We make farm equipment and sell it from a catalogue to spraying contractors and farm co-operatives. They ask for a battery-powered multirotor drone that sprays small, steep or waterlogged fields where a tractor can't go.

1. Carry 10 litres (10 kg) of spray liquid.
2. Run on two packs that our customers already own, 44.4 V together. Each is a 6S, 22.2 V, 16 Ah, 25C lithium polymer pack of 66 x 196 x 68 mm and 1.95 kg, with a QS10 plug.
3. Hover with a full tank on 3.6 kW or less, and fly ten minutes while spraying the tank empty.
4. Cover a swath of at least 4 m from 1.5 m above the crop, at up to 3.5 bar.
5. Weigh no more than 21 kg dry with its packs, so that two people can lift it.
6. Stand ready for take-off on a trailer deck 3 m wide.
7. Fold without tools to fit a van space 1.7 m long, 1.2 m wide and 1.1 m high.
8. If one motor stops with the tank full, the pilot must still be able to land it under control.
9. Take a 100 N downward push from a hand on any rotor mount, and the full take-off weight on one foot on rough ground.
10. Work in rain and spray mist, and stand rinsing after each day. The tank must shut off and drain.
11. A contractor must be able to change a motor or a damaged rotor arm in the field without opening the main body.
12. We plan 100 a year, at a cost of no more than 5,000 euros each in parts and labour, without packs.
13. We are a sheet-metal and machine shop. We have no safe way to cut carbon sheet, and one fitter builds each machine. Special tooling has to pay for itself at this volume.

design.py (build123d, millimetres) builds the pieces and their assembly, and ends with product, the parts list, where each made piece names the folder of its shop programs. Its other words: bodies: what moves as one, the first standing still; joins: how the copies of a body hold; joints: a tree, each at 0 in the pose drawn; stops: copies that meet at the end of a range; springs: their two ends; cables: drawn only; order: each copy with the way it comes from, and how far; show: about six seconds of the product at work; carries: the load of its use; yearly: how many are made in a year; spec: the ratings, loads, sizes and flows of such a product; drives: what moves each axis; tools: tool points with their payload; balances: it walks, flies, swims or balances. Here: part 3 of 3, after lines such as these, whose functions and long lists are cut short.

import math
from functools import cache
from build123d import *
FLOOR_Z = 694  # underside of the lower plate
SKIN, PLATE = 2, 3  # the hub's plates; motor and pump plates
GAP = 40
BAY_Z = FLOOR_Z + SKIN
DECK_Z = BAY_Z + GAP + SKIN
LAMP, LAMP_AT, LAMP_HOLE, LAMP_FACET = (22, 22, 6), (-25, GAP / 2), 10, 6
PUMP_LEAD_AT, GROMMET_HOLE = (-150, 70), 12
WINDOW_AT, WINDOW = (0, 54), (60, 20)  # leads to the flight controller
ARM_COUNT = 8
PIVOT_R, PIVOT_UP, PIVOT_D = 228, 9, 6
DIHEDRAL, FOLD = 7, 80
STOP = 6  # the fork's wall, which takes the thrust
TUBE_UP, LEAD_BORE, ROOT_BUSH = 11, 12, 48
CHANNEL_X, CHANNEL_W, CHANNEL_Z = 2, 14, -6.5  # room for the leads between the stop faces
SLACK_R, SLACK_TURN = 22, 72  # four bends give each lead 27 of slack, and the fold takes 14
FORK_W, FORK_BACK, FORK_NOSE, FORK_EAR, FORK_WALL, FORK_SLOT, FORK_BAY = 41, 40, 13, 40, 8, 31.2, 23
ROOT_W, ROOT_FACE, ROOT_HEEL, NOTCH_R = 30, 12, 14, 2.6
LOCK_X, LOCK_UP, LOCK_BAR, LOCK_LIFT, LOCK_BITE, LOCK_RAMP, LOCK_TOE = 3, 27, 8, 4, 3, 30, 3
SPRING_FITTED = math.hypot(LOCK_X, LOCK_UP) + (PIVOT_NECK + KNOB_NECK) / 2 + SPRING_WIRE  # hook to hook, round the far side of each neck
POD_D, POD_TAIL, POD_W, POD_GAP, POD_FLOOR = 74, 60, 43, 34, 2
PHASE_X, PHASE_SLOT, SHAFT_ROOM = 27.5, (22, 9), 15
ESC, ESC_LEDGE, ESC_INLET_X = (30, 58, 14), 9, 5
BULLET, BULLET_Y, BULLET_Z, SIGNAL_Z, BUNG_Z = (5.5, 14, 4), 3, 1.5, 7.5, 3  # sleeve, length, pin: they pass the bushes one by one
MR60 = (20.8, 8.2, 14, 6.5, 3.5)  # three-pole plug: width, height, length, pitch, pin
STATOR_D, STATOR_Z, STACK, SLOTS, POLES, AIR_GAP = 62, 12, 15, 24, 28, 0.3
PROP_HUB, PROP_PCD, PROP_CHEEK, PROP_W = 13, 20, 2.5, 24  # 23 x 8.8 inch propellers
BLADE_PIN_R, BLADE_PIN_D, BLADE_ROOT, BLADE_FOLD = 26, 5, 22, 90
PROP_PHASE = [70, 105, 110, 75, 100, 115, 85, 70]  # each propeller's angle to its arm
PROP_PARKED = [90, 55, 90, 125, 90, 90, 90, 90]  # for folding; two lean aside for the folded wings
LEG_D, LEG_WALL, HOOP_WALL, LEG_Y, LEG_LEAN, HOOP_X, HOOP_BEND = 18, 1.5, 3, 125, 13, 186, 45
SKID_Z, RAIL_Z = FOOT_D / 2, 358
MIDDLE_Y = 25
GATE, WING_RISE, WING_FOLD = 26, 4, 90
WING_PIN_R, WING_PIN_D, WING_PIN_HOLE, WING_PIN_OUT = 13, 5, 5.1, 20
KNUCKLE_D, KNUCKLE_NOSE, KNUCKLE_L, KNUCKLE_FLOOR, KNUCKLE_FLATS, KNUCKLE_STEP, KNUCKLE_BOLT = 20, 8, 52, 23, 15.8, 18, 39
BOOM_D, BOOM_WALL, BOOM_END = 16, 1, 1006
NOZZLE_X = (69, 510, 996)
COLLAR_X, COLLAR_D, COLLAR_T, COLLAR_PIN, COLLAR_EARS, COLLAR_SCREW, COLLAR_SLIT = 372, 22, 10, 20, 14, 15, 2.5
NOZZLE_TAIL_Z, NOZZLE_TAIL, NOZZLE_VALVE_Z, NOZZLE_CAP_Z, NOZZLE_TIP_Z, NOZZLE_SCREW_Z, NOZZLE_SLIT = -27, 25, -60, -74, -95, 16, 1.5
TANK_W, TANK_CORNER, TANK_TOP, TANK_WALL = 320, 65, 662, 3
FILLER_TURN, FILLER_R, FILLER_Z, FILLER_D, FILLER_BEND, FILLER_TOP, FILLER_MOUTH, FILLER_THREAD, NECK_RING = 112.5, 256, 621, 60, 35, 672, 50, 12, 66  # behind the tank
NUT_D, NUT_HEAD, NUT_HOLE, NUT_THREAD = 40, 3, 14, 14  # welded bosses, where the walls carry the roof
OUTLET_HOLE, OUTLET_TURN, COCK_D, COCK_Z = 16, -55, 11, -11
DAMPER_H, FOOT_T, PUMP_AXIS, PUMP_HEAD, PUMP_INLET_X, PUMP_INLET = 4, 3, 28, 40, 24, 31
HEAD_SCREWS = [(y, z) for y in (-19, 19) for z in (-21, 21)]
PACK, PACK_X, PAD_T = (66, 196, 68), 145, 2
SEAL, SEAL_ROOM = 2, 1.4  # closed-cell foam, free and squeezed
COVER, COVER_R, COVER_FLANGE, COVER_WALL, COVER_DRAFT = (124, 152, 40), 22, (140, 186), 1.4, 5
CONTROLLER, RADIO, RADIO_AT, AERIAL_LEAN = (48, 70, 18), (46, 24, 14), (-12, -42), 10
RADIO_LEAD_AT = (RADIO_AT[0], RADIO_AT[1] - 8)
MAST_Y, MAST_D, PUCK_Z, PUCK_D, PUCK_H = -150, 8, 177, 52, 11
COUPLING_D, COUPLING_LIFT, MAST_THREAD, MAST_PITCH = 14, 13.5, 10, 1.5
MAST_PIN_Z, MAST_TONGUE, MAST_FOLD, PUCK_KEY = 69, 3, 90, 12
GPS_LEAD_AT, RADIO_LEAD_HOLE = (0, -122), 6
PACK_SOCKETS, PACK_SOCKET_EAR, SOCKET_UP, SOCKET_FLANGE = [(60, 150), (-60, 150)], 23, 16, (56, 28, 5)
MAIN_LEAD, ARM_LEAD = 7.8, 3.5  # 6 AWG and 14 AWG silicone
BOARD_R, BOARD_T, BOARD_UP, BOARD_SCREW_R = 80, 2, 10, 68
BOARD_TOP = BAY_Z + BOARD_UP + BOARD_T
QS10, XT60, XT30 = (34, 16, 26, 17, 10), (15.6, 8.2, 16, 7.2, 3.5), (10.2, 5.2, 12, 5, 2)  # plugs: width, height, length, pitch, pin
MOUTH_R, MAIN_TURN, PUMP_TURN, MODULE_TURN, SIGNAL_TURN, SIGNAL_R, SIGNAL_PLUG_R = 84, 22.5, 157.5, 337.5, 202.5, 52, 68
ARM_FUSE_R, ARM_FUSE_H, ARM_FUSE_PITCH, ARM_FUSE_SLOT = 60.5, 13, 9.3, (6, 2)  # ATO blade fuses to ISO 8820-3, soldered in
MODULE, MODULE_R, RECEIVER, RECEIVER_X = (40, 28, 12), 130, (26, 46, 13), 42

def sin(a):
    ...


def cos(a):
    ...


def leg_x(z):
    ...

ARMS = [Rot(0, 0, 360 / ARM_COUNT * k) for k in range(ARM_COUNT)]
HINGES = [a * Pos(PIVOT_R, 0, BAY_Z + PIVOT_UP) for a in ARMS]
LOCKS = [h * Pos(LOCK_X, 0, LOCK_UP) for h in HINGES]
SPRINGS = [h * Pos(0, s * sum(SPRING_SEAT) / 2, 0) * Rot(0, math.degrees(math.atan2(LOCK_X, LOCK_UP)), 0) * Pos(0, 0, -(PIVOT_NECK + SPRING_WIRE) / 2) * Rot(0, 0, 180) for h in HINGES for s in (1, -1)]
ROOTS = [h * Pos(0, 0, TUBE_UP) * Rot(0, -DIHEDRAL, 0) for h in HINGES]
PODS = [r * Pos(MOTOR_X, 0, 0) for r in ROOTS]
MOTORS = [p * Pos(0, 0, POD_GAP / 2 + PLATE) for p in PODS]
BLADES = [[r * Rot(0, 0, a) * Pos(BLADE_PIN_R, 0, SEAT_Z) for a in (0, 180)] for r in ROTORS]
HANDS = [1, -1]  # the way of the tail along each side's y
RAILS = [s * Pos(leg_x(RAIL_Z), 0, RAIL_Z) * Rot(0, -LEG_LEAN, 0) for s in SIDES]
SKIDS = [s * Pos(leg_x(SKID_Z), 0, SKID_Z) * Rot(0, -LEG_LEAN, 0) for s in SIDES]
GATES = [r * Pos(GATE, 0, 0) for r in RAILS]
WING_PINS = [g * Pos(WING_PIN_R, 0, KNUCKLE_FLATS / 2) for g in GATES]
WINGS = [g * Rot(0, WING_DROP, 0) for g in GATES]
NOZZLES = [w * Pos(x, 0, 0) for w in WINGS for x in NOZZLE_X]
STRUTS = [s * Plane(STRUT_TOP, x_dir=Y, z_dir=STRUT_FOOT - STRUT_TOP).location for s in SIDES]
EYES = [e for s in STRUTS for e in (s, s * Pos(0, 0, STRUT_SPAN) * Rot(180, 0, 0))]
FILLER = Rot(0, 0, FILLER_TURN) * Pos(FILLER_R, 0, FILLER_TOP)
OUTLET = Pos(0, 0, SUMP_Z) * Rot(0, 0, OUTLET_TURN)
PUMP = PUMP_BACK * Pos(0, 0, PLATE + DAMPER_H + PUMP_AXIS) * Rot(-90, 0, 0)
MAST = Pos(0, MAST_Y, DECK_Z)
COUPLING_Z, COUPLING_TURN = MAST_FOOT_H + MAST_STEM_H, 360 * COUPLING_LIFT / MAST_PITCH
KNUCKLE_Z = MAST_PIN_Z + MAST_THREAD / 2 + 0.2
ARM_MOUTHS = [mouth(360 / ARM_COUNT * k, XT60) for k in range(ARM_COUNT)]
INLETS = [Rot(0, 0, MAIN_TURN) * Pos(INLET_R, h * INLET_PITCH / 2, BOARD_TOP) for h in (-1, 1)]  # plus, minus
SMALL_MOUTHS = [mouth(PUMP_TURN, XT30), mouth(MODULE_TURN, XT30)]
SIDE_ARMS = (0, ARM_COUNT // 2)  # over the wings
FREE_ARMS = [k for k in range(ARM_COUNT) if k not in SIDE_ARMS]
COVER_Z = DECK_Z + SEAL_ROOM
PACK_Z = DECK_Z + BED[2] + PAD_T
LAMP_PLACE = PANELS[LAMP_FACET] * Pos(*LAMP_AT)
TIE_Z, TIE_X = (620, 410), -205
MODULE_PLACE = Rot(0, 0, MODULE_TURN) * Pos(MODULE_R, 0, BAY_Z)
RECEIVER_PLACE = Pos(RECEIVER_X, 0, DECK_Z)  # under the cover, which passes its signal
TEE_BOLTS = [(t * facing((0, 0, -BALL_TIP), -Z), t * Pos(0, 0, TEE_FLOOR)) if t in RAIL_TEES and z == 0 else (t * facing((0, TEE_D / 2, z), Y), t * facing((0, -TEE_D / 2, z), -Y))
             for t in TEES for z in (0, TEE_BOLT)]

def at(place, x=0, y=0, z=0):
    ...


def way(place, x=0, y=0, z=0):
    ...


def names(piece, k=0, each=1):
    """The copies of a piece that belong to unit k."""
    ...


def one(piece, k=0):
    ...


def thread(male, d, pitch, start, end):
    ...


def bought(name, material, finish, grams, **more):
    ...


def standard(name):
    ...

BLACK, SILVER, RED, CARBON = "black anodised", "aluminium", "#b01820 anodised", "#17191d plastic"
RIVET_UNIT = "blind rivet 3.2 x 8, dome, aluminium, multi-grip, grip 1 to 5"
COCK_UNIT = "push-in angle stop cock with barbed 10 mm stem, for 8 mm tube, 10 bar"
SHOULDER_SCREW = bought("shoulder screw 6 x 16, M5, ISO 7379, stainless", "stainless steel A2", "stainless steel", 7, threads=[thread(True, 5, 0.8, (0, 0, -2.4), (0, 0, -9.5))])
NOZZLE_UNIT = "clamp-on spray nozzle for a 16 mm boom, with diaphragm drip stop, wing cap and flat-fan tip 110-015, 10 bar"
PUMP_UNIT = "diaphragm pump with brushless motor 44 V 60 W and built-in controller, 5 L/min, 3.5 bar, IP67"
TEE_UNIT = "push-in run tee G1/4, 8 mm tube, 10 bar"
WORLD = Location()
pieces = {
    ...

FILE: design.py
    "Minus plug": bought("4 mm bullet plug in a sleeve, 70 A", "PA6", "black plastic", 1.5),
    "Signal plug": bought("sealed two-pole micro plug, 4 mm", "PA6", "white plastic", 0.5),
    "Motor plug": bought("MR60 three-pole plug 60 A", "PA6", "yellow plastic", 5),
    "Power plug": bought("QS10-S anti-spark plug 180 A, 300 A peak", "PA6", "yellow plastic", 32),
    "Pack socket": bought("QS10 panel socket 180 A, 300 A peak", "PA6", "yellow plastic", 36,
                          threads=[thread(False, 3, 0.5, *[(-SOCKET_UP - SKIN - SEAL_ROOM - depth, h * PACK_SOCKET_EAR, 0) for depth in (0, SOCKET_FLANGE[2])]) for h in HANDS]),
    "Cable tie": bought("cable tie 3.6 x 140, nylon, 180 N", "PA6", "black plastic", 0.6, flexible=True),
    "Small socket": bought("XT30PW board socket 30 A", "PA6", "yellow plastic", 2),
    "Small plug": bought("XT30 plug 30 A", "PA6", "yellow plastic", 1.5),
    "Nozzle body": bought(NOZZLE_UNIT, "PP-GF30", "black plastic", 24, threads=[thread(False, 3, 0.5, (0, NOZZLE_SLIT / 2, NOZZLE_SCREW_Z), (0, 6, NOZZLE_SCREW_Z)),
                          thread(True, 14, 1.5, (-23, 0, NOZZLE_VALVE_Z), (-32, 0, NOZZLE_VALVE_Z)), thread(True, 16, 1.5, (0, 0, NOZZLE_CAP_Z), (0, 0, NOZZLE_CAP_Z - 10))]),
    "Drip stop": bought(NOZZLE_UNIT, "PP-GF30", "black plastic", 9, threads=[thread(False, 14, 1.5, (0, 0, 0), (0, 0, 9))]),
    "Nozzle cap": bought(NOZZLE_UNIT, "PP-GF30", "#0c7a68 plastic", 5, threads=[thread(False, 16, 1.5, (0, 0, NOZZLE_CAP_Z - NOZZLE_TIP_Z), (0, 0, NOZZLE_CAP_Z - NOZZLE_TIP_Z - 10))]),
    "Spray tip": bought(NOZZLE_UNIT, "acetal", "#5a50b0 plastic", 1),
    "Blanking cap": bought("rubber blanking cap for a 6 mm hose barb, 6 bar", "rubber FKM", "black rubber", 1.5),
    "Pump motor": bought(PUMP_UNIT, "aluminium", BLACK, 210, threads=[thread(False, 3, 0.5, (0, y, z), (-7, y, z)) for y, z in HEAD_SCREWS]),
    "Pump rotor": bought(PUMP_UNIT, "steel", "steel", 80),
    "Pump head": bought(PUMP_UNIT, "PA6-GF30", "black plastic", 110, threads=[thread(False, 13.16, 1.337, (PUMP_HEAD, 0, 0), (PUMP_HEAD - 9, 0, 0))]),
    "Outlet stem": bought(TEE_UNIT, "PP", "white plastic", 8, threads=[thread(True, 13.16, 1.337, (0, 0, 0), (0, 0, -7))]),
    "Hose tee": bought(TEE_UNIT, "PBT", "black plastic", 8),
    "Outlet grommet": bought("tank grommet for a 16 mm hole, 10 mm bore", "rubber FKM", "black rubber", 2),
    "Outlet elbow": bought(COCK_UNIT, "PBT", "black plastic", 7),
    "Outlet cock": bought(COCK_UNIT, "PBT", "black plastic", 3),
    "Vent valve": bought("umbrella check valve 12 mm, opens at 10 mbar", "rubber FKM", "black rubber", 0.2),
    "Filler neck": bought("spin-weld tank neck M66 x 3", "HDPE", "white plastic", 8, threads=[thread(True, NECK_RING, 3, (0, 0, 0), (0, 0, -FILLER_THREAD - 3))]),
    "Filler cap": bought("vented filler cap M66 x 3", "HDPE", "white plastic", 18, threads=[thread(False, NECK_RING, 3, (0, 0, 0), (0, 0, -FILLER_THREAD))]),
    "Filler gasket": bought("flat gasket 55 x 66.5 x 2", "rubber FKM", "black rubber", 4),
    "Filler strainer": bought("filler strainer 50 mesh for a 50 mm mouth", "PP", "white plastic", 6),
    "Tank nut": bought("spin-weld boss dia. 40 with a blind stainless M5 insert", "HDPE", "white plastic", 9, threads=[thread(False, 5, 0.8, (0, 0, NUT_HEAD), (0, 0, NUT_HEAD - NUT_THREAD))]),
    "Skid cap": bought("rubber cap over tube dia. 18", "rubber EPDM", "black rubber", 6),
    "Boom plug": bought("rubber end plug for tube dia. 16 x 1", "rubber EPDM", "black rubber", 1.5),
    "Grommet": bought("split rubber grommet for a 12 mm hole, 12 x 8, 2 mm panel", "rubber EPDM", "black rubber", 1),
    "Deck grommet": bought("split sealing grommet for a 12 mm hole, 2.5 mm cable, 2 mm panel", "rubber EPDM", "black rubber", 1),
    "Fork bush": bought("flanged cable bush for a 12 mm hole, 7.5 long", "PA6", "black plastic", 0.4),
    "Root bush": bought("nylon sleeve 12 x 10, 48 long", "PA6", "black plastic", 1.8),
    "Root rivet": bought(RIVET_UNIT, "aluminium AlMg3.5", SILVER, 0.19, set=True),
    "Rivet mandrel": bought(RIVET_UNIT, "mild steel", "zinc steel", 0.22),
    "Wing pin": bought("detent pin 5 x 16 with ring and lanyard, stainless, 12 kN double shear", "stainless steel 304", "stainless steel", 6),
    "Tube plug": bought("rubber end plug with cable hole for tube dia. 25 x 1", "rubber EPDM", "black rubber", 3.5),
    "Thrust washer": bought("ptfe washer 6.4 x 11 x 0.5", "PTFE", "white plastic", 0.1),
    "Hub spacer": bought("hexagon standoff M3 x 40, female-female, 5.5 across flats, aluminium", "aluminium", SILVER, 2.6, threads=[thread(False, 3, 0.5, (0, 0, 0), (0, 0, 8)), thread(False, 3, 0.5, (0, 0, GAP), (0, 0, GAP - 8))]),
    "Board spacer": bought("hexagon standoff M3 x 10, female-female, 5.5 across flats, aluminium", "aluminium", SILVER, 0.6, threads=[thread(False, 3, 0.5, (0, 0, 0), (0, 0, BOARD_UP))]),
    "Swivel screw": SHOULDER_SCREW,
    "Gate bolt": SHOULDER_SCREW,
    **{piece: standard(name) for name, group in {
        "ISO7380 M3x6": ["Board screw", "Spacer screw"],
        "ISO7380 M3x8": ["Socket screw", "Mast screw", "Rail screw", "Pod screw", "Floor screw"],
        "ISO7380 M3x10": ["Cover screw"],
        "ISO7380 M3x25": ["Clamp screw", "Boom bolt"],
        "ISO7380 M4x8": ["Motor screw"],
        "ISO7380 M4x10": ["Deck screw", "Belly screw"],
        "ISO7380 M4x16": ["Bracket screw", "Pump bolt"],
        "ISO7380 M4x20": ["Eye bolt"],
        "ISO7380 M4x30": ["Frame bolt"],
        "ISO7380 M4x35": ["Saddle bolt"],
        "ISO4017 M5x16": ["Tank screw"],
        "ISO4762 M3x12": ["Nozzle screw"],
        "ISO4762 M3x14": ["Collar screw"],
        "ISO4762 M3x18": ["Strut bolt"],
        "ISO4762 M3x45": ["Head screw"],
        "ISO4762 M4x20": ["Propeller screw"],
        "ISO4762 M4x25": ["Hoop screw"],
        "ISO10511 M3": ["Boom nut", "Strut nut"],
        "ISO10511 M4": ["Frame nut", "Eye nut", "Saddle nut", "Pump nut"],
        "ISO7040 M5": ["Gate nut"],
        "DIN6799 5": ["Pivot clip"],
        "ISO2338 3x6": ["Pod pin"],
    }.items() for piece in group},
}

ON_ARM = {"Arm root": 1, "Root bush": 1, "Arm tube": 1, "Tube plug": 1, "Root rivet": 2, "Rivet mandrel": 2, "Blade strap": 1, "Pod pin": 1, "Upper clamp": 2, "Lower clamp": 2, "Pod spacer": 2, "Motor plate": 1, "Pod floor": 1, "Pod screw": 6, "Clamp screw": 4,
          "Floor screw": 2, "Speed controller": 1, "Plus plug": 1, "Minus plug": 1, "Signal plug": 1, "Motor plug": 1, "Motor screw": 4, "Stator": 1}
ON_ROTOR = {"Motor bell": 1, "Propeller screw": 2}
POD_PLUGS = ["Plus plug", "Minus plug", "Signal plug"]
ON_WING = {"Boom knuckle": 1, "Gate bolt": 1, "Gate nut": 1, "Boom tube": 1, "Boom bolt": 1, "Boom nut": 1, "Boom plug": 1, "Strut collar": 1, "Collar screw": 1, "Strut swivel": 1, "Strut": 1,
           "Strut eye": 2, "Strut bolt": 2, "Strut nut": 2, "Eye bolt": 2, "Eye nut": 2}
NOZZLE_PARTS = ["Nozzle body", "Drip stop", "Nozzle cap", "Spray tip"]
NOZZLE_TRAVEL = [[KNUCKLE_L + 7 - NOZZLE_X[0], COLLAR_X - 16.5 - NOZZLE_X[0]], [COLLAR_X + COLLAR_T / 2 + 7 - NOZZLE_X[1], NOZZLE_X[2] - 51 - NOZZLE_X[1]], [NOZZLE_X[1] + 51 - NOZZLE_X[2], BOOM_END - 7 - NOZZLE_X[2]]]
WING_NAMES = ["right wing", "left wing"]
PANEL_NAMES = names("Side panel", 0, ARM_COUNT - 1)
PANEL_NAMES.insert(LAMP_FACET, "Lamp panel-1")


def members(counts, k):
    return [name for piece, each in counts.items() for name in names(piece, k, each)]


def propeller_of(k):
    """The hub and its two blades."""
    hand = ("CCW", "CW")[k % 2]
    return [one(f"Propeller hub {hand}", k // 2), *names(f"Propeller {hand}", k // 2, 2)]


def blades(k, angle):
    """Both swing to the same side."""
    return {f"blade {k + 1}{side}": h * angle for side, h in zip("ab", HANDS)}


# Every screw in a metal thread, and each lock cap, goes in with medium thread lock; the cover's screws have a nylon patch instead, and all nuts a nylon insert.
# "glue" is epoxy on tubes, panels and bushes, thermal adhesive under the speed controllers, and foam tape under modules and pads
# Plugs "press" by their sprung contacts, rubber caps by their stretch
bodies = {"frame": ["Lower plate-1"], "pump shaft": ["Pump rotor-1"], "filler cap": ["Filler cap-1", "Filler gasket-1", "Vent valve-1"], "cock": ["Outlet cock-1"],
          "mast": ["Mast-1", "GPS seat-1", "GPS receiver-1"], "mast coupling": ["Mast coupling-1"]}
joints, stops, springs, drives = [], [], [], []
joins = [
    ["Grommet-1", "Lower plate-1", "snap"], ["Deck grommet-1", "Upper plate-1", "snap"], *[[one("Cable tie", n), tube_, "clamp"] for n, tube_ in enumerate(("Leg hoop-2", "Leg hoop-2", "Middle tube-1"))],
    ["Power module-1", "Lower plate-1", "glue"], ["Receiver-1", "Upper plate-1", "glue"], ["Controller pad-1", "Upper plate-1", "glue"], ["Flight controller-1", "Controller pad-1", "glue"],
    ["Telemetry radio-1", "Cover-1", "glue"], ["Status lamp-1", "Lamp panel-1", "glue"], ["Vent valve-1", "Filler cap-1", "snap"], ["GPS receiver-1", "GPS seat-1", "glue"],
    ["Filler neck-1", "Tank-1", "weld"], ["Outlet grommet-1", "Tank-1", "snap"], ["Outlet elbow-1", "Outlet grommet-1", "snap"], ["Filler gasket-1", "Filler cap-1", "press"],
    *[[nut, "Tank-1", "weld"] for nut in names("Tank nut", 0, 4)],
    *[[panel, other, "glue"] for k, panel in enumerate(PANEL_NAMES) for other in ("Lower plate-1", one("Hinge fork", k), one("Hinge fork", (k + 1) % ARM_COUNT))],
    *[[one("Battery pad", n), one("Pack rail", n), "glue"] for n in range(4)],
    *[[one("Skid cap", n), one("Skid", n // 2), "press"] for n in range(4)],
    *[[one("Battery strap", n), one("Battery", n // 2), "clamp"] for n in range(4)],
]

# To fold: swing the blades along their arms and strap them; raise each arm off its lock, lift the red knobs and lower it. The six free arms go first,
# then the wings, which are pinned open and folded, then the two side arms. Folded arms hang on their heels by their weight; raised, they latch themselves.
for k in range(ARM_COUNT):
    n = k + 1
    hub, *pair = propeller_of(k)
    bodies[f"arm {n}"] = members(ON_ARM, k)
    bodies[f"rotor {n}"] = members(ON_ROTOR, k) + [hub]
    bodies[f"lock {n}"] = [one("Lock pin", k), *names("Lock cap", k, 2)]
    first = {f"lock {n}": LOCK_LIFT, f"rotor {n}": PROP_PARKED[k] - PROP_PHASE[k]} | blades(k, BLADE_FOLD)
    if k in SIDE_ARMS:
        wing = WING_NAMES[SIDE_ARMS.index(k)]
        first |= {f"{wing} pin": WING_PIN_OUT, wing: WING_FOLD}
    joints += [
        {"name": f"lock {n}", "type": "slide", "on": "frame", "moves": f"lock {n}", "at": at(LOCKS[k]), "axis": [0, 0, 1], "range": [0, LOCK_LIFT]},
        {"name": f"fold {n}", "type": "hinge", "on": "frame", "moves": f"arm {n}", "at": at(HINGES[k]), "axis": way(HINGES[k], y=1), "range": [0, FOLD], "after": first, "holds_by": [one("Lock pin", k), one("Arm root", k)]},
        {"name": f"rotor {n}", "type": "hinge", "on": f"arm {n}", "moves": f"rotor {n}", "at": at(MOTORS[k], z=STATOR_Z), "axis": way(MOTORS[k], z=1)},
    ]
    for name, blade, place in zip(blades(k, 0), pair, BLADES[k]):
        bodies[name] = [blade]
        joints.append({"name": name, "type": "hinge", "on": f"rotor {n}", "moves": name, "at": at(place, z=PROP_HUB / 2), "axis": way(place, z=1), "range": [-BLADE_FOLD, BLADE_FOLD], "holds_by": [blade, hub]})
        stops += [{"joint": name, "at": h * BLADE_FOLD, "between": [blade, hub]} for h in HANDS]
    stops += [{"joint": f"fold {n}", "at": end, "between": [one("Arm root", k), one("Hinge fork", k)]} for end in (0, FOLD)]
    stops += [{"joint": f"lock {n}", "at": end, "between": [one("Lock pin", k), one("Hinge fork", k)]} for end in (0, LOCK_LIFT)]
    springs += [{"copy": one("Lock spring", s), "from": ["frame", at(SPRINGS[s])], "to": [f"lock {n}", at(SPRINGS[s], z=SPRING_FITTED)]} for s in (2 * k, 2 * k + 1)]
    drives.append({"joint": f"rotor {n}", "by": [one("Stator", k), one("Motor bell", k)], "rated": 1.4, "peak": 2.6, "speed": 5500 * 6})
    joins += [
        [one("Arm socket", k), "Distribution board-1", "solder"], [one("Arm plug", k), one("Arm socket", k), "press"], [one("Arm tube", k), one("Arm root", k), "glue"],
        [one("Speed controller", k), one("Pod floor", k), "glue"], [one("Pivot clip", k), one("Pivot pin", k), "snap"], [one("Pod pin", k), one("Upper clamp", 2 * k), "press"],
        [one("Fork bush", k), one("Hinge fork", k), "glue"], [one("Root bush", k), one("Arm root", k), "glue"], [one("Tube plug", k), one("Arm tube", k), "press"],
        *[[rivet, one("Arm tube", k), "stake"] for rivet in names("Root rivet", k, 2)],
        [one("Blade strap", k), one("Arm tube", k), "tie"], *[[one(piece, k), one("Speed controller", k), "press"] for piece in POD_PLUGS + ["Motor plug"]],
    ]

for k, wing in enumerate(WING_NAMES):
    pin = f"{wing} pin"
    bodies[wing], bodies[pin] = members(ON_WING, k), [one("Wing pin", k)]
    joints += [
        {"name": wing, "type": "hinge", "on": "frame", "moves": wing, "at": at(GATES[k]), "axis": way(GATES[k], z=HANDS[k]), "range": [0, WING_FOLD], "after": {pin: WING_PIN_OUT},
         "holds_by": [one("Wing pin", k), one("Boom lug", k)]},
        {"name": pin, "type": "slide", "on": wing, "moves": pin, "at": at(WING_PINS[k]), "axis": way(WING_PINS[k], z=1), "range": [0, WING_PIN_OUT], "comes_out": True},
    ]
    stops += [{"joint": wing, "at": end, "between": [one("Boom knuckle", k), one("Boom lug", k)]} for end in (0, WING_FOLD)]
    stops.append({"joint": pin, "at": 0, "between": [one("Wing pin", k), one("Boom knuckle", k)]})
    joins += [
        [one("Boom plug", k), one("Boom tube", k), "press"], [one("Strut collar", k), one("Boom tube", k), "clamp"], [one("Blanking cap", k), one("Nozzle body", 3 * k + 2), "press"],
        [one("Power plug", k), one("Pack socket", k), "press"], [one("Small socket", k), "Distribution board-1", "solder"], [one("Small plug", k), one("Small socket", k), "press"],
    ]

# A nozzle is aimed by turning it; to slide it more than a finger's width, its hoses are cut anew
for k, place in enumerate(NOZZLES):
    bodies[f"nozzle {k + 1}"] = [one(piece, k) for piece in NOZZLE_PARTS + ["Nozzle screw"]] + [one("Blanking cap", k // 3)] * (k % 3 == 2)
    joints.append({"name": f"nozzle {k + 1}", "type": "turn-slide", "on": WING_NAMES[k // 3], "moves": f"nozzle {k + 1}", "at": at(place), "axis": way(place, x=1), "range": NOZZLE_TRAVEL[k % 3],
                   "holds_by": [one("Nozzle body", k), one("Boom tube", k // 3)]})

joints += [
    {"name": "pump", "type": "hinge", "on": "frame", "moves": "pump shaft", "at": at(PUMP), "axis": [1, 0, 0]},
    {"name": "filler cap", "type": "screw", "on": "frame", "moves": "filler cap", "at": at(FILLER), "axis": [0, 0, 1], "pitch": 3, "range": [0, 1440], "comes_out": True},
    {"name": "cock", "type": "hinge", "on": "frame", "moves": "cock", "at": at(OUTLET, z=COCK_Z), "axis": [0, 0, 1], "holds_by": ["Outlet cock-1", "Outlet elbow-1"]},
    {"name": "mast", "type": "hinge", "on": "frame", "moves": "mast", "at": at(MAST, z=MAST_PIN_Z), "axis": [0, 1, 0], "range": [-MAST_FOLD, MAST_FOLD],
     "after": {"mast coupling": COUPLING_TURN}, "holds_by": ["Mast coupling-1", "Mast stem-1"]},
    {"name": "mast coupling", "type": "screw", "on": "mast", "moves": "mast coupling", "at": at(MAST, z=KNUCKLE_Z), "axis": [0, 0, 1], "pitch": MAST_PITCH, "range": [0, COUPLING_TURN]},
]
stops += [{"joint": "mast", "at": h * MAST_FOLD, "between": ["Mast-1", "Mast stem-1"]} for h in HANDS]
stops += [{"joint": "mast coupling", "at": end, "between": ["Mast coupling-1", other]} for end, other in ((0, "Mast stem-1"), (COUPLING_TURN, "Mast-1"))]
drives.append({"joint": "pump", "by": ["Pump motor-1", "Pump rotor-1"], "rated": 0.15, "peak": 0.3, "speed": 3000 * 6})


def put(copies_, place=WORLD, x=0, y=0, z=0, travel=40):
    return {"put": [copies_] if isinstance(copies_, str) else list(copies_), "from": way(place, x, y, z), "travel": travel}


def start(copy):
    return {"put": [copy]}


def group(name, *steps):
    return {"group": name, "steps": list(steps)}


def bolted(bolt, nut, place, x=0, y=0, z=0):
    """A bolt from the side given, and its nut from the other."""
    return [put(bolt, place, x, y, z), put(nut, place, -x, -y, -z, 15)]


def tee_bolt(t, n):
    return bolted(one("Frame bolt", 2 * t + n), one("Frame nut", 2 * t + n), TEE_BOLTS[2 * t + n][0], z=1)


def gear_steps():
    steps = [start("Middle tube-1")]
    for k, rail in enumerate(RAILS):
        steps += [put(one("Tube tee", 8 + k), x=HANDS[k]), *tee_bolt(8 + k, 1), put(one("Side rail", k), y=-1, travel=170), *tee_bolt(8 + k, 0),
                  put(one("Boom lug", k), y=-1, travel=140), *bolted(one("Frame bolt", 20 + k), one("Frame nut", 20 + k), rail, z=1)]
    for n, (tees, y) in enumerate((((4, 7), -1), ((5, 6), 1))):
        steps += [group(f"hoop {n + 1}", start(one("Leg hoop", n)), *[s for t in tees for s in (put(one("Tube tee", t), RAILS[t // 6], z=-1, travel=370), *tee_bolt(t, 0))]),
                  put(f"@hoop {n + 1}", y=y), *[s for t in tees for s in tee_bolt(t, 1)]]
    for k, skid in enumerate(SKIDS):
        tees = (2 * k, 2 * k + 1)
        steps += [s for t in tees for s in (put(one("Tube tee", t), skid, z=-1), *tee_bolt(t, 1))]
        steps += [put(one("Skid", k), y=-1, travel=510), *[s for t in tees for s in tee_bolt(t, 0)], *[put(one("Skid cap", 2 * k + n), skid, y=h) for n, h in enumerate(HANDS)]]
    return steps


def liquid_steps():
    return [
        put(["Saddle-5", "Saddle-6"], y=-1), put(["Saddle-7", "Saddle-8"], y=1), put("Pump plate-1", y=-1), *bolted(names("Saddle bolt", 0, 4), names("Saddle nut", 0, 4), WORLD, y=-1),
        put(names("Pump damper", 0, 4), y=-1), put(["Pump motor-1", "Pump rotor-1", "Pump head-1"], y=-1, travel=70), put(names("Head screw", 0, 4), x=1, travel=50),
        *bolted(names("Pump bolt", 0, 4), names("Pump nut", 0, 4), WORLD, y=-1),
        put(["Outlet stem-1", "Hose tee-1"], x=1),
        group("tank", start("Tank-1"), put(names("Tank nut", 0, 4), z=1), put(names("Tank hanger", 0, 4), z=1), put(names("Tank screw", 0, 4), z=1),
              put("Outlet grommet-1", z=-1), put(["Outlet elbow-1", "Outlet cock-1"], z=-1), put("Filler neck-1", z=1), put("Filler strainer-1", z=1)),
        {"put": ["@tank"], "path": [[0, 0, -12], [0, 450, 0]]}, group("cap", start("Filler cap-1"), put(["Filler gasket-1", "Vent valve-1"], z=-1)), put("@cap", z=1, travel=16),
    ]

def hub_steps():
    belly = group(
        "belly", start("Lower plate-1"), put(names("Hinge fork", 0, 8), z=1), *[put(one("Fork bush", k), h, x=-1) for k, h in enumerate(HINGES)], put(names("Belly screw", 0, 24), z=-1), put(names("Strut bracket", 0, 2), z=-1), put(names("Bracket screw", 0, 8), z=-1),
        put(names("Hub spacer", 0, 4) + names("Board spacer", 0, 4), z=1), put(names("Spacer screw", 0, 8), z=-1), put("Grommet-1", z=1),
        group("board", start("Distribution board-1"), put(names("Arm socket", 0, 8) + names("Small socket", 0, 2), z=1)),
        put("@board", z=1), put(names("Board screw", 0, 4), z=1),
        *[put(one("Small plug", k), m, x=1, travel=10) for k, m in enumerate(SMALL_MOUTHS)], put("Power module-1", z=1))
    return [put(names("Saddle", 0, 4), z=1), belly, put("@belly", z=1, travel=60), put(names("Hoop screw", 0, 8), z=1)]


def wing_steps(k):
    wing, eyes = WINGS[k], (2 * k, 2 * k + 1)

    def nozzle(n):
        return [put([one(piece, n) for piece in NOZZLE_PARTS], wing, x=1, travel=BOOM_END + 50 - NOZZLE_X[n % 3]), put(one("Nozzle screw", n), wing, y=-1)]

    return [
        put(one("Strut swivel", k), GATES[k], z=-1, travel=20), put(one("Swivel screw", k), GATES[k], z=-1),
        put(one("Boom knuckle", k), GATES[k], x=1), *bolted(one("Gate bolt", k), one("Gate nut", k), GATES[k], z=1), put(one("Wing pin", k), GATES[k], z=1),
        put(one("Boom tube", k), wing, x=1), *bolted(one("Boom bolt", k), one("Boom nut", k), wing, z=1), *nozzle(3 * k),
        put(one("Strut collar", k), wing, x=1, travel=BOOM_END + 20 - COLLAR_X), put(one("Collar screw", k), wing, y=-1), *nozzle(3 * k + 1), *nozzle(3 * k + 2),
        put(one("Boom plug", k), wing, x=1), put(one("Blanking cap", k), wing, x=1),
        group(f"strut {k + 1}", start(one("Strut", k)), *[s for e in eyes for s in (put(one("Strut eye", e), EYES[e], z=-1), *bolted(one("Strut bolt", e), one("Strut nut", e), EYES[e], x=-1))]),
        put(f"@strut {k + 1}", STRUTS[k], y=1, travel=16), *[s for e in eyes for s in bolted(one("Eye bolt", e), one("Eye nut", e), EYES[e], x=-1)],
    ]


def arm_steps(k):
    """The arm's leads are plugged into the board, drawn through the tube by their slim ends, and plugged in at the pod: an arm comes off with the hub shut."""
    n, pod, hinge = k + 1, PODS[k], HINGES[k]
    mount = group(
        f"mount {n}", start(one("Upper clamp", 2 * k)), put(one("Pod pin", k), pod, z=1), put(one("Motor plate", k), pod, z=1),
        put([one("Upper clamp", 2 * k + 1), *names("Pod spacer", k, 2)], pod, z=-1), put(names("Pod screw", k, 6), pod, z=1),
        put([one("Stator", k), one("Motor bell", k)], pod, z=1), put(names("Motor screw", k, 4), pod, z=-1))
    arm = group(
        f"arm {n}", start(one("Arm root", k)), put(one("Arm tube", k), pod, x=1, travel=50),
        *[put([one("Root rivet", 2 * k + s), one("Rivet mandrel", 2 * k + s)], pod, y=h) for s, h in enumerate(HANDS)],
        put(one("Root bush", k), pod, x=-1, travel=70), put(one("Tube plug", k), pod, x=1), mount, put(f"@mount {n}", pod, z=1),
        put(names("Lower clamp", k, 2), pod, z=-1), group(f"floor {n}", start(one("Pod floor", k)), put(one("Speed controller", k), pod, z=1)), put(f"@floor {n}", pod, z=-1),
        put(names("Clamp screw", k, 4) + names("Floor screw", k, 2), pod, z=-1), put(one("Motor plug", k), pod, z=1, travel=8))
    return [
        put(one("Arm plug", k), hinge, x=1, travel=10), arm, put(f"@arm {n}", hinge, x=1), put(names("Thrust washer", k, 2), hinge, x=1, z=-1, travel=20),
        put(one("Pivot pin", k), hinge, y=-1, travel=60), put(one("Pivot clip", k), hinge, z=-1, travel=12), put(one("Lock pin", k), hinge, y=-1, travel=45),
        *[put(cap, hinge, y=h, travel=15) for cap, h in zip(names("Lock cap", k, 2), HANDS)], put(names("Lock spring", k, 2), SPRINGS[2 * k], x=-1, travel=15),
        *[{"put": [one(piece, k)], "path": [[8 * v for v in way(pod, x=-1)], [70 * v for v in way(pod, y=h)]]} for piece, h in zip(POD_PLUGS, (1, -1, 1))],
    ]


def deck_steps():
    return [
        put(PANEL_NAMES, z=1, travel=50), put("Status lamp-1", LAMP_PLACE, z=1),
        group("deck", start("Upper plate-1"), put(names("Socket gasket", 0, 2), z=-1), put(names("Pack socket", 0, 2), z=-1), put(names("Socket screw", 0, 4), z=1),
              put(["Mast foot-1", "Mast stem-1", "Mast-1", "Mast coupling-1", "GPS seat-1"], z=1), put(names("Mast screw", 0, 4), z=-1), put("GPS receiver-1", z=1), put("Deck grommet-1", z=1),
              put(names("Pack rail", 0, 4), z=1), put(names("Rail screw", 0, 8), z=-1), put(names("Battery pad", 0, 4) + ["Controller pad-1", "Receiver-1"], z=1), put("Flight controller-1", z=1)),
        put("@deck", z=1, travel=60), put(names("Deck screw", 0, 32), z=1), put("Cover gasket-1", z=1), put("Cover-1", z=1), put(names("Cover screw", 0, 4), z=1), put(["Telemetry radio-1", "Aerial-1"], z=1),
        put(names("Battery", 0, 2), z=1, travel=80), {"put": names("Battery strap", 0, 4), "in_place": "threaded"}, put(names("Power plug", 0, 2), z=1),
        {"put": names("Cable tie", 0, 3), "in_place": "tied"}, {"put": names("Blade strap", 0, ARM_COUNT), "in_place": "wound"},
    ]


# The main leads are soldered to the board and sockets before the deck closes; with the four socket screws out, the deck lifts free of them.
# The other leads and the hoses go in with the parts that they join
order = gear_steps() + liquid_steps() + hub_steps() + wing_steps(0) + wing_steps(1) + [s for k in range(ARM_COUNT) for s in arm_steps(k)] + deck_steps()
order += [put(part, pod, z=1) for k, pod in enumerate(PODS) for part in (propeller_of(k), names("Propeller screw", k, 2))]


def via(place, point, heading, body="frame"):
    return [body, at(place, *point), way(place, *heading)]


def lead(d, colour, *through_):
    return {"d": d, "finish": colour, "through": list(through_)}


def world(*pairs):
    return [via(WORLD, point, heading) for point, heading in pairs]


PLUS, MINUS, SIGNAL, SLEEVE, HOSE = "red silicone", "black silicone", "white plastic", "black rubber", "#e9e9ee plastic"
ON, BACK, RISE, FALL = (1, 0, 0), (-1, 0, 0), (0, 0, 1), (0, 0, -1)


SLACK = [Pos(MOUTH_R + XT60[2] + (n + 1) * SLACK_R * sin(SLACK_TURN), rise * SLACK_R * (1 - cos(SLACK_TURN)), BAY_Z + PIVOT_UP + TUBE_UP) * Rot(0, 0, turn * SLACK_TURN)
         for n, (rise, turn) in enumerate(((1, 1), (2, 0), (1, -1), (0, 0)))]


def arm_leads(k):
    """Two 14 AWG leads and a twisted signal pair, with a loop in the hub for the fold; then the three 14 AWG phases."""
    arm, hub, root, pod = f"arm {k + 1}", ARMS[k], ROOTS[k], PODS[k]

    def run(y, z, plug_y, plug_z):
        return [*[via(hub * bend, (0, y, z), ON) for bend in SLACK], via(HINGES[k], (-STOP - FORK_WALL, y, TUBE_UP + z), ON),
                *[via(root, (x, y, z), ON, arm) for x in (ROOT_FACE, CHANNEL_X + ROOT_BUSH)], *[via(pod, (x, y, z + BUNG_Z - 0.4), ON, arm) for x in (-60, -19)],
                via(pod, (ESC_INLET_X - BULLET[1], plug_y, plug_z), ON, arm)]

    power = [lead(ARM_LEAD, colour, via(ARM_MOUTHS[k], (XT60[2], h * XT60[3] / 2, 0), ON), *run(2 * h, -1, h * BULLET_Y, BULLET_Z)) for h, colour in zip(HANDS, (PLUS, MINUS))]
    over = BOARD_TOP + ARM_FUSE_H + 2.5
    signal = lead(1.8, SIGNAL, via(hub, (SIGNAL_R, 0, BOARD_TOP), RISE), via(hub, (SIGNAL_R, 0, over - 7), RISE), via(hub, (SIGNAL_R + 7, 0, over), ON), via(hub, (ARM_FUSE_R + 6, 0, over), ON),
                  via(hub, (MOUTH_R + XT60[2], 0, BOARD_TOP + 12), ON), *run(0, 2.4, 0, SIGNAL_Z))
    phases = [lead(ARM_LEAD, MINUS, via(pod, (PHASE_X, y, ESC_LEDGE + MR60[2] - POD_GAP / 2), RISE, arm), via(MOTORS[k], (PHASE_X, y, STATOR_Z - 3.5), RISE, arm)) for y in (-MR60[3], 0, MR60[3])]
    return [*power, signal, *phases]


def pack_leads():
    """6 AWG from each pack to its plug; under the deck a link puts the two sockets in series."""
    (x, y), pin, top, tail, low = PACK_SOCKETS[0], QS10[3] / 2, DECK_Z + SOCKET_UP + QS10[2], DECK_Z + SOCKET_UP - QS10[2], BAY_Z + 5
    bend, arch = tail - low, DECK_Z - SKIN - BOARD_TOP - MAIN_LEAD / 2 - 0.3
    packs = [lead(MAIN_LEAD, colour, *world(((h * (PACK_X - s * 8), PACK[1] / 2, PACK_Z + 48), (0, 1, 0)), ((h * (x + 36), y, top + 36 - s * pin), (-h, 0, 0)), ((h * (x + s * pin), y, top), FALL)))
             for h in HANDS for s, colour in ((h, PLUS), (-h, MINUS))]
    link = lead(MAIN_LEAD, PLUS, *world(((x - pin, y, tail), FALL), ((x - pin - bend, y, low), BACK), ((pin + bend - x, y, low), BACK), ((pin - x, y, tail), RISE)))
    plus, minus = ([via(p, (0, 0, 0), RISE), via(p, (arch, 0, arch), ON)] for p in INLETS)
    return packs + [
        link,
        lead(MAIN_LEAD, PLUS, *plus, *world(((136, 74, low + 8), (0.1, 0.95, -0.3)), ((112, 116, low + 4), (-0.7, 0.7, -0.05)), ((x + pin + bend * cos(45), y - bend * sin(45), low), (-1, 1, 0)), ((x + pin, y, tail), RISE))),
        lead(MAIN_LEAD, MINUS, *minus, *world(((112, 74, low + 10), (0, 0.9, -0.45)), ((70, 112, low), BACK), ((-20, 116, low), BACK), ((bend * cos(45) - x - pin, y - bend * sin(45), low), (-1, 1, 0)), ((-x - pin, y, tail), RISE))),
    ]


def to_controller(x):
    """Under the deck to the window, and up into the back of the flight controller."""
    return world(((x, 10, DECK_Z - 10), (0, 1, 0)), ((x, WINDOW_AT[1] - 11, DECK_Z - 10), (0, 1, 0)), ((x, WINDOW_AT[1] + 1, DECK_Z + 2), RISE), ((x, WINDOW_AT[1] - 11, DECK_Z + 14), (0, -1, 0)), ((x, CONTROLLER[1] / 2, DECK_Z + 14), (0, -1, 0)))


def control_leads():
    hole, (gx, gy), under = RADIO_LEAD_AT, GPS_LEAD_AT, DECK_Z - 11
    return [
        *[lead(2, colour, via(SMALL_MOUTHS[1], (XT30[2], h * XT30[3] / 2, 0), ON), via(MODULE_PLACE, (-MODULE[0] / 2, h * XT30[3] / 2, 8), ON)) for h, colour in zip(HANDS, (MINUS, PLUS))],
        # 5 V, ground and the packs' voltage
        *[lead(2, colour, via(MODULE_PLACE, (0, y, MODULE[2]), RISE), via(MODULE_PLACE, (-22, y, GAP - 7), BACK), via(MODULE_PLACE, (-80, y, GAP - 7), BACK), *to_controller(x))
          for x, y, colour in ((16, 3, PLUS), (12, 0, MINUS), (8, -3, SIGNAL))],
        lead(2.5, SLEEVE, via(RECEIVER_PLACE, (0, RECEIVER[1] / 2, 8), (0, 1, 0)), *world(((RECEIVER_X, 42, DECK_Z + 8), (0, 1, 0)), ((RECEIVER_X - 11, 53, DECK_Z + 8), BACK),
             ((RECEIVER_X - 22, 42, DECK_Z + 8), (0, -1, 0)), ((RECEIVER_X - 22, CONTROLLER[1] / 2, DECK_Z + 8), (0, -1, 0)))),
        lead(3.5, SLEEVE, via(Rot(0, 0, SIGNAL_TURN), (SIGNAL_PLUG_R, 0, BOARD_TOP), RISE), via(Rot(0, 0, SIGNAL_TURN), (SIGNAL_R, 0, DECK_Z - 12), BACK), *to_controller(-16)),
        # The GPS lead crosses the mast's hinge on its axis
        lead(2.5, SIGNAL, via(MAST, (0, 20, PUCK_Z), FALL, "mast"), via(MAST, (0, 5.5, PUCK_Z - 45), FALL, "mast"), *world(((gx, gy + 6, DECK_Z + MAST_PIN_Z), FALL), ((gx, gy, DECK_Z + 8), FALL), ((gx, gy, DECK_Z - 3), FALL),
             ((gx - 3, gy + 9, under - 1), (-0.3, 1, 0)), ((-23, -56, under), (0, 1, 0))), *to_controller(-8)),
        lead(2.5, SLEEVE, via(LAMP_PLACE, (0, 0, -4), FALL), *world(((46, -140, under), (-0.2, 1, 0)), ((23, -56, under), (-0.2, 1, 0))), *to_controller(3)),
        lead(2.5, SLEEVE, *world(((*hole, COVER_Z + COVER[2]), FALL), ((*hole, DECK_Z + 24), FALL), ((hole[0], -CONTROLLER[1] / 2, DECK_Z + 12), (0, 1, 0)))),
    ]


def pump_leads():
    """Through the grommet, down the left rear leg, along the rail and the middle tube."""
    down = (-sin(LEG_LEAN), 0, -cos(LEG_LEAN))

    def run(s):
        x, y = PUMP_LEAD_AT
        return [*world(((x, y + s, BAY_Z + 3), FALL), ((x, y + s, FLOOR_Z - 6), FALL), ((x - 22, y + 14 + s, TANK_TOP + 10), (-0.8, 0.5, -0.3)), *[((s - leg_x(z), LEG_Y - 10.5, z), down) for z in TIE_Z],
                       ((-leg_x(RAIL_Z) + 8 + s, 65, RAIL_Z + 14), (0.1, -1, 0)), ((TIE_X, MIDDLE_Y + s, RAIL_Z + 10.5), ON)), via(PUMP, (-100, 8 + s, 10), (1, -0.4, 0)), via(PUMP, (-66, s, 10), ON)]

    power = [lead(2, SLEEVE, via(SMALL_MOUTHS[0], (XT30[2], h * XT30[3] / 2, 0), ON), *run(-2.2 * h)) for h in HANDS]
    turn = Rot(0, 0, PUMP_TURN)
    return [*power, lead(1.8, SLEEVE, via(turn, (SIGNAL_R, 0, BOARD_TOP), RISE), via(turn, (SIGNAL_R + 16, 0, BOARD_TOP + 14), ON), *run(0))]


def hoses():
    """8 x 5 polyurethane: a loop from the sump to the pump, then from the tee along each wing."""
    # Each hose goes 14 into its push-in port, or over its barb with a tie; it is drawn to the mouth
    tee, loop = PUMP * Pos(PUMP_HEAD + 40, 0, 0), PUMP.position.Y

    def tail(n, side):
        return via(NOZZLES[n], (side * (NOZZLE_TAIL + 0.1), 0, NOZZLE_TAIL_Z), ON, f"nozzle {n + 1}")

    return [
        lead(8, HOSE, via(OUTLET, (21, 0, COCK_Z), ON), *world(((26, -40, 402), FALL), ((26, -42, 264), FALL), ((0, (loop - 42) / 2, 236), (-1, 0.35, 0))), via(PUMP, (PUMP_INLET_X, 0, -94), RISE), via(PUMP, (PUMP_INLET_X, 0, -PUMP_INLET), RISE)),
        lead(8, HOSE, via(tee, (28, 0, 0), ON), *world(((150, loop + 8, RAIL_Z - 4), ON), ((245, -16, RAIL_Z - 22), ON)), tail(0, -1)),
        lead(8, HOSE, via(tee, (10, -21, 0), (0, -1, 0)), *world(((12, loop - 49, RAIL_Z), BACK), ((-110, loop - 30, RAIL_Z - 6), (-1, 0.3, 0)), ((-245, -16, RAIL_Z - 22), BACK)), tail(3, -1)),
        *[lead(8, HOSE, tail(n, 1), via(WINGS[n // 3], ((NOZZLE_X[n % 3] + NOZZLE_X[n % 3 + 1]) / 2, 0, NOZZLE_TAIL_Z - 4), ON, WING_NAMES[n // 3]), tail(n + 1, -1)) for n in (0, 1, 3, 4)],
    ]


# 44.4 V: two 6S packs in series (400 A), QS10 plugs (180 A, 300 A peak), 6 AWG leads, distribution board (285 A). Pulling a plug is the hard stop; the radio disarms.
#   Current goes with thrust ^ 1.5: 81 A in hover, 196 A at 1.8 x the weight, 274 A at full thrust (80 N a rotor), for seconds.
#   Each outlet has its own fuse, so that a short costs one rotor and not all eight.
#   Rotors 1 to 8: 40 A blade fuse, XT60 socket, two 14 AWG leads (10 A in hover, 34 A at full thrust), bullet plugs, 60 A speed controller, MR60 plug,
#   three 14 AWG phase leads (25 A at rated torque, 46 A at peak). No brakes or encoders: the controllers are sensorless.
#   Pump, 1.4 A: fused XT30 socket, two leads to its built-in controller.
# 5 V, 3 A: fused XT30 socket, power module, two leads to the flight controller, which feeds the receiver, the GPS, the status lamp and the telemetry radio through their cables.
#   A third lead gives it the packs' voltage, for the low-battery warning and landing.
# Pulse-width signals: ten-core cable from the flight controller to the board, then one pair to each speed controller and to the pump.
cables = [c for k in range(ARM_COUNT) for c in arm_leads(k)] + pack_leads() + control_leads() + pump_leads() + hoses()


def spin(turns):
    """Ends with each propeller across its arm, ready to fold."""
    return {f"rotor {k + 1}": 360 * turns * HANDS[k % 2] + PROP_PARKED[k] - PROP_PHASE[k] for k in range(ARM_COUNT)}


def every(joint, value, arms=range(ARM_COUNT)):
    return {f"{joint} {k + 1}": value for k in arms}


def wings(angle):
    return dict.fromkeys(WING_NAMES, angle)


def wing_pins(out):
    return {f"{wing} pin": out for wing in WING_NAMES}


def all_blades(angle):
    return {name: value for k in range(ARM_COUNT) for name, value in blades(k, angle).items()}


def aim(angle):
    return {f"nozzle {k + 1}.turn": angle * HANDS[k // 3] for k in range(len(NOZZLES))}


product = {
    "name": "Agricultural spraying multirotor drone (octocopter)",
    "yearly": 100,
    "pieces": pieces,
    "bodies": bodies,
    "joins": joins,
    "joints": joints,
    "stops": stops,
    "springs": springs,
    "drives": drives,
    "tools": [{"on": "Tank-1", "at": [0, 0, 585], "payload_kg": 10}],
    "balances": True,
    "cables": cables,
    "order": order,
    "carries": [{"on": ["Tank-1"], "newtons": 100}],
    "show": [
        {"move": spin(2) | aim(20), "seconds": 1, "steady": True},
        {"move": spin(8) | aim(0) | {"pump": 3600}, "seconds": 2, "steady": True},
        {"move": every("lock", LOCK_LIFT) | all_blades(BLADE_FOLD) | wing_pins(WING_PIN_OUT), "seconds": 0.5},
        {"move": every("fold", FOLD, FREE_ARMS), "seconds": 0.8},
        {"move": wings(WING_FOLD), "seconds": 0.6},
        {"move": every("fold", FOLD, SIDE_ARMS), "seconds": 0.6},
        {"move": every("fold", 0, SIDE_ARMS), "seconds": 0.5},
        {"move": wings(0), "seconds": 0.5},
        {"move": every("fold", 0, FREE_ARMS), "seconds": 0.6},
        {"move": every("lock", 0) | all_blades(0) | wing_pins(0), "seconds": 0.5},
    ],
    # The watts are those of hover with a full tank (8.1 g/W); the ten minutes are a flight that sprays the tank empty.
    "spec": {
        "grams": 19000, "volts": 44.4, "watts": 3600, "run_hours": 0.17, "use": "drone, outdoor, wet",
        "loads": [{"on": "Motor bell-3", "newtons": 80, "way": way(MOTORS[2], z=1)}, {"on": "Motor plate-7", "newtons": 100, "way": [0, 0, -1]}],  # full thrust; a hand on an arm's end
        "flows": [
            {"of": "water", "bar": 0, "in": at(FILLER, z=-5), "out": at(OUTLET, 19, 0, COCK_Z), "open": {"cock": 0}, "shut": {"cock": 90}, "bore": 2},
            {"of": "water", "bar": 3.5, "in": at(PUMP, PUMP_INLET_X, 0, 2 - PUMP_INLET), "out": at(PUMP, PUMP_HEAD + 66), "bore": 4.5},
            {"of": "water", "bar": 3.5, "in": at(NOZZLES[2], 2 - NOZZLE_TAIL, 0, NOZZLE_TAIL_Z), "out": at(NOZZLES[2], z=NOZZLE_TIP_Z - 4), "bore": 0.9},
        ],
    },
}
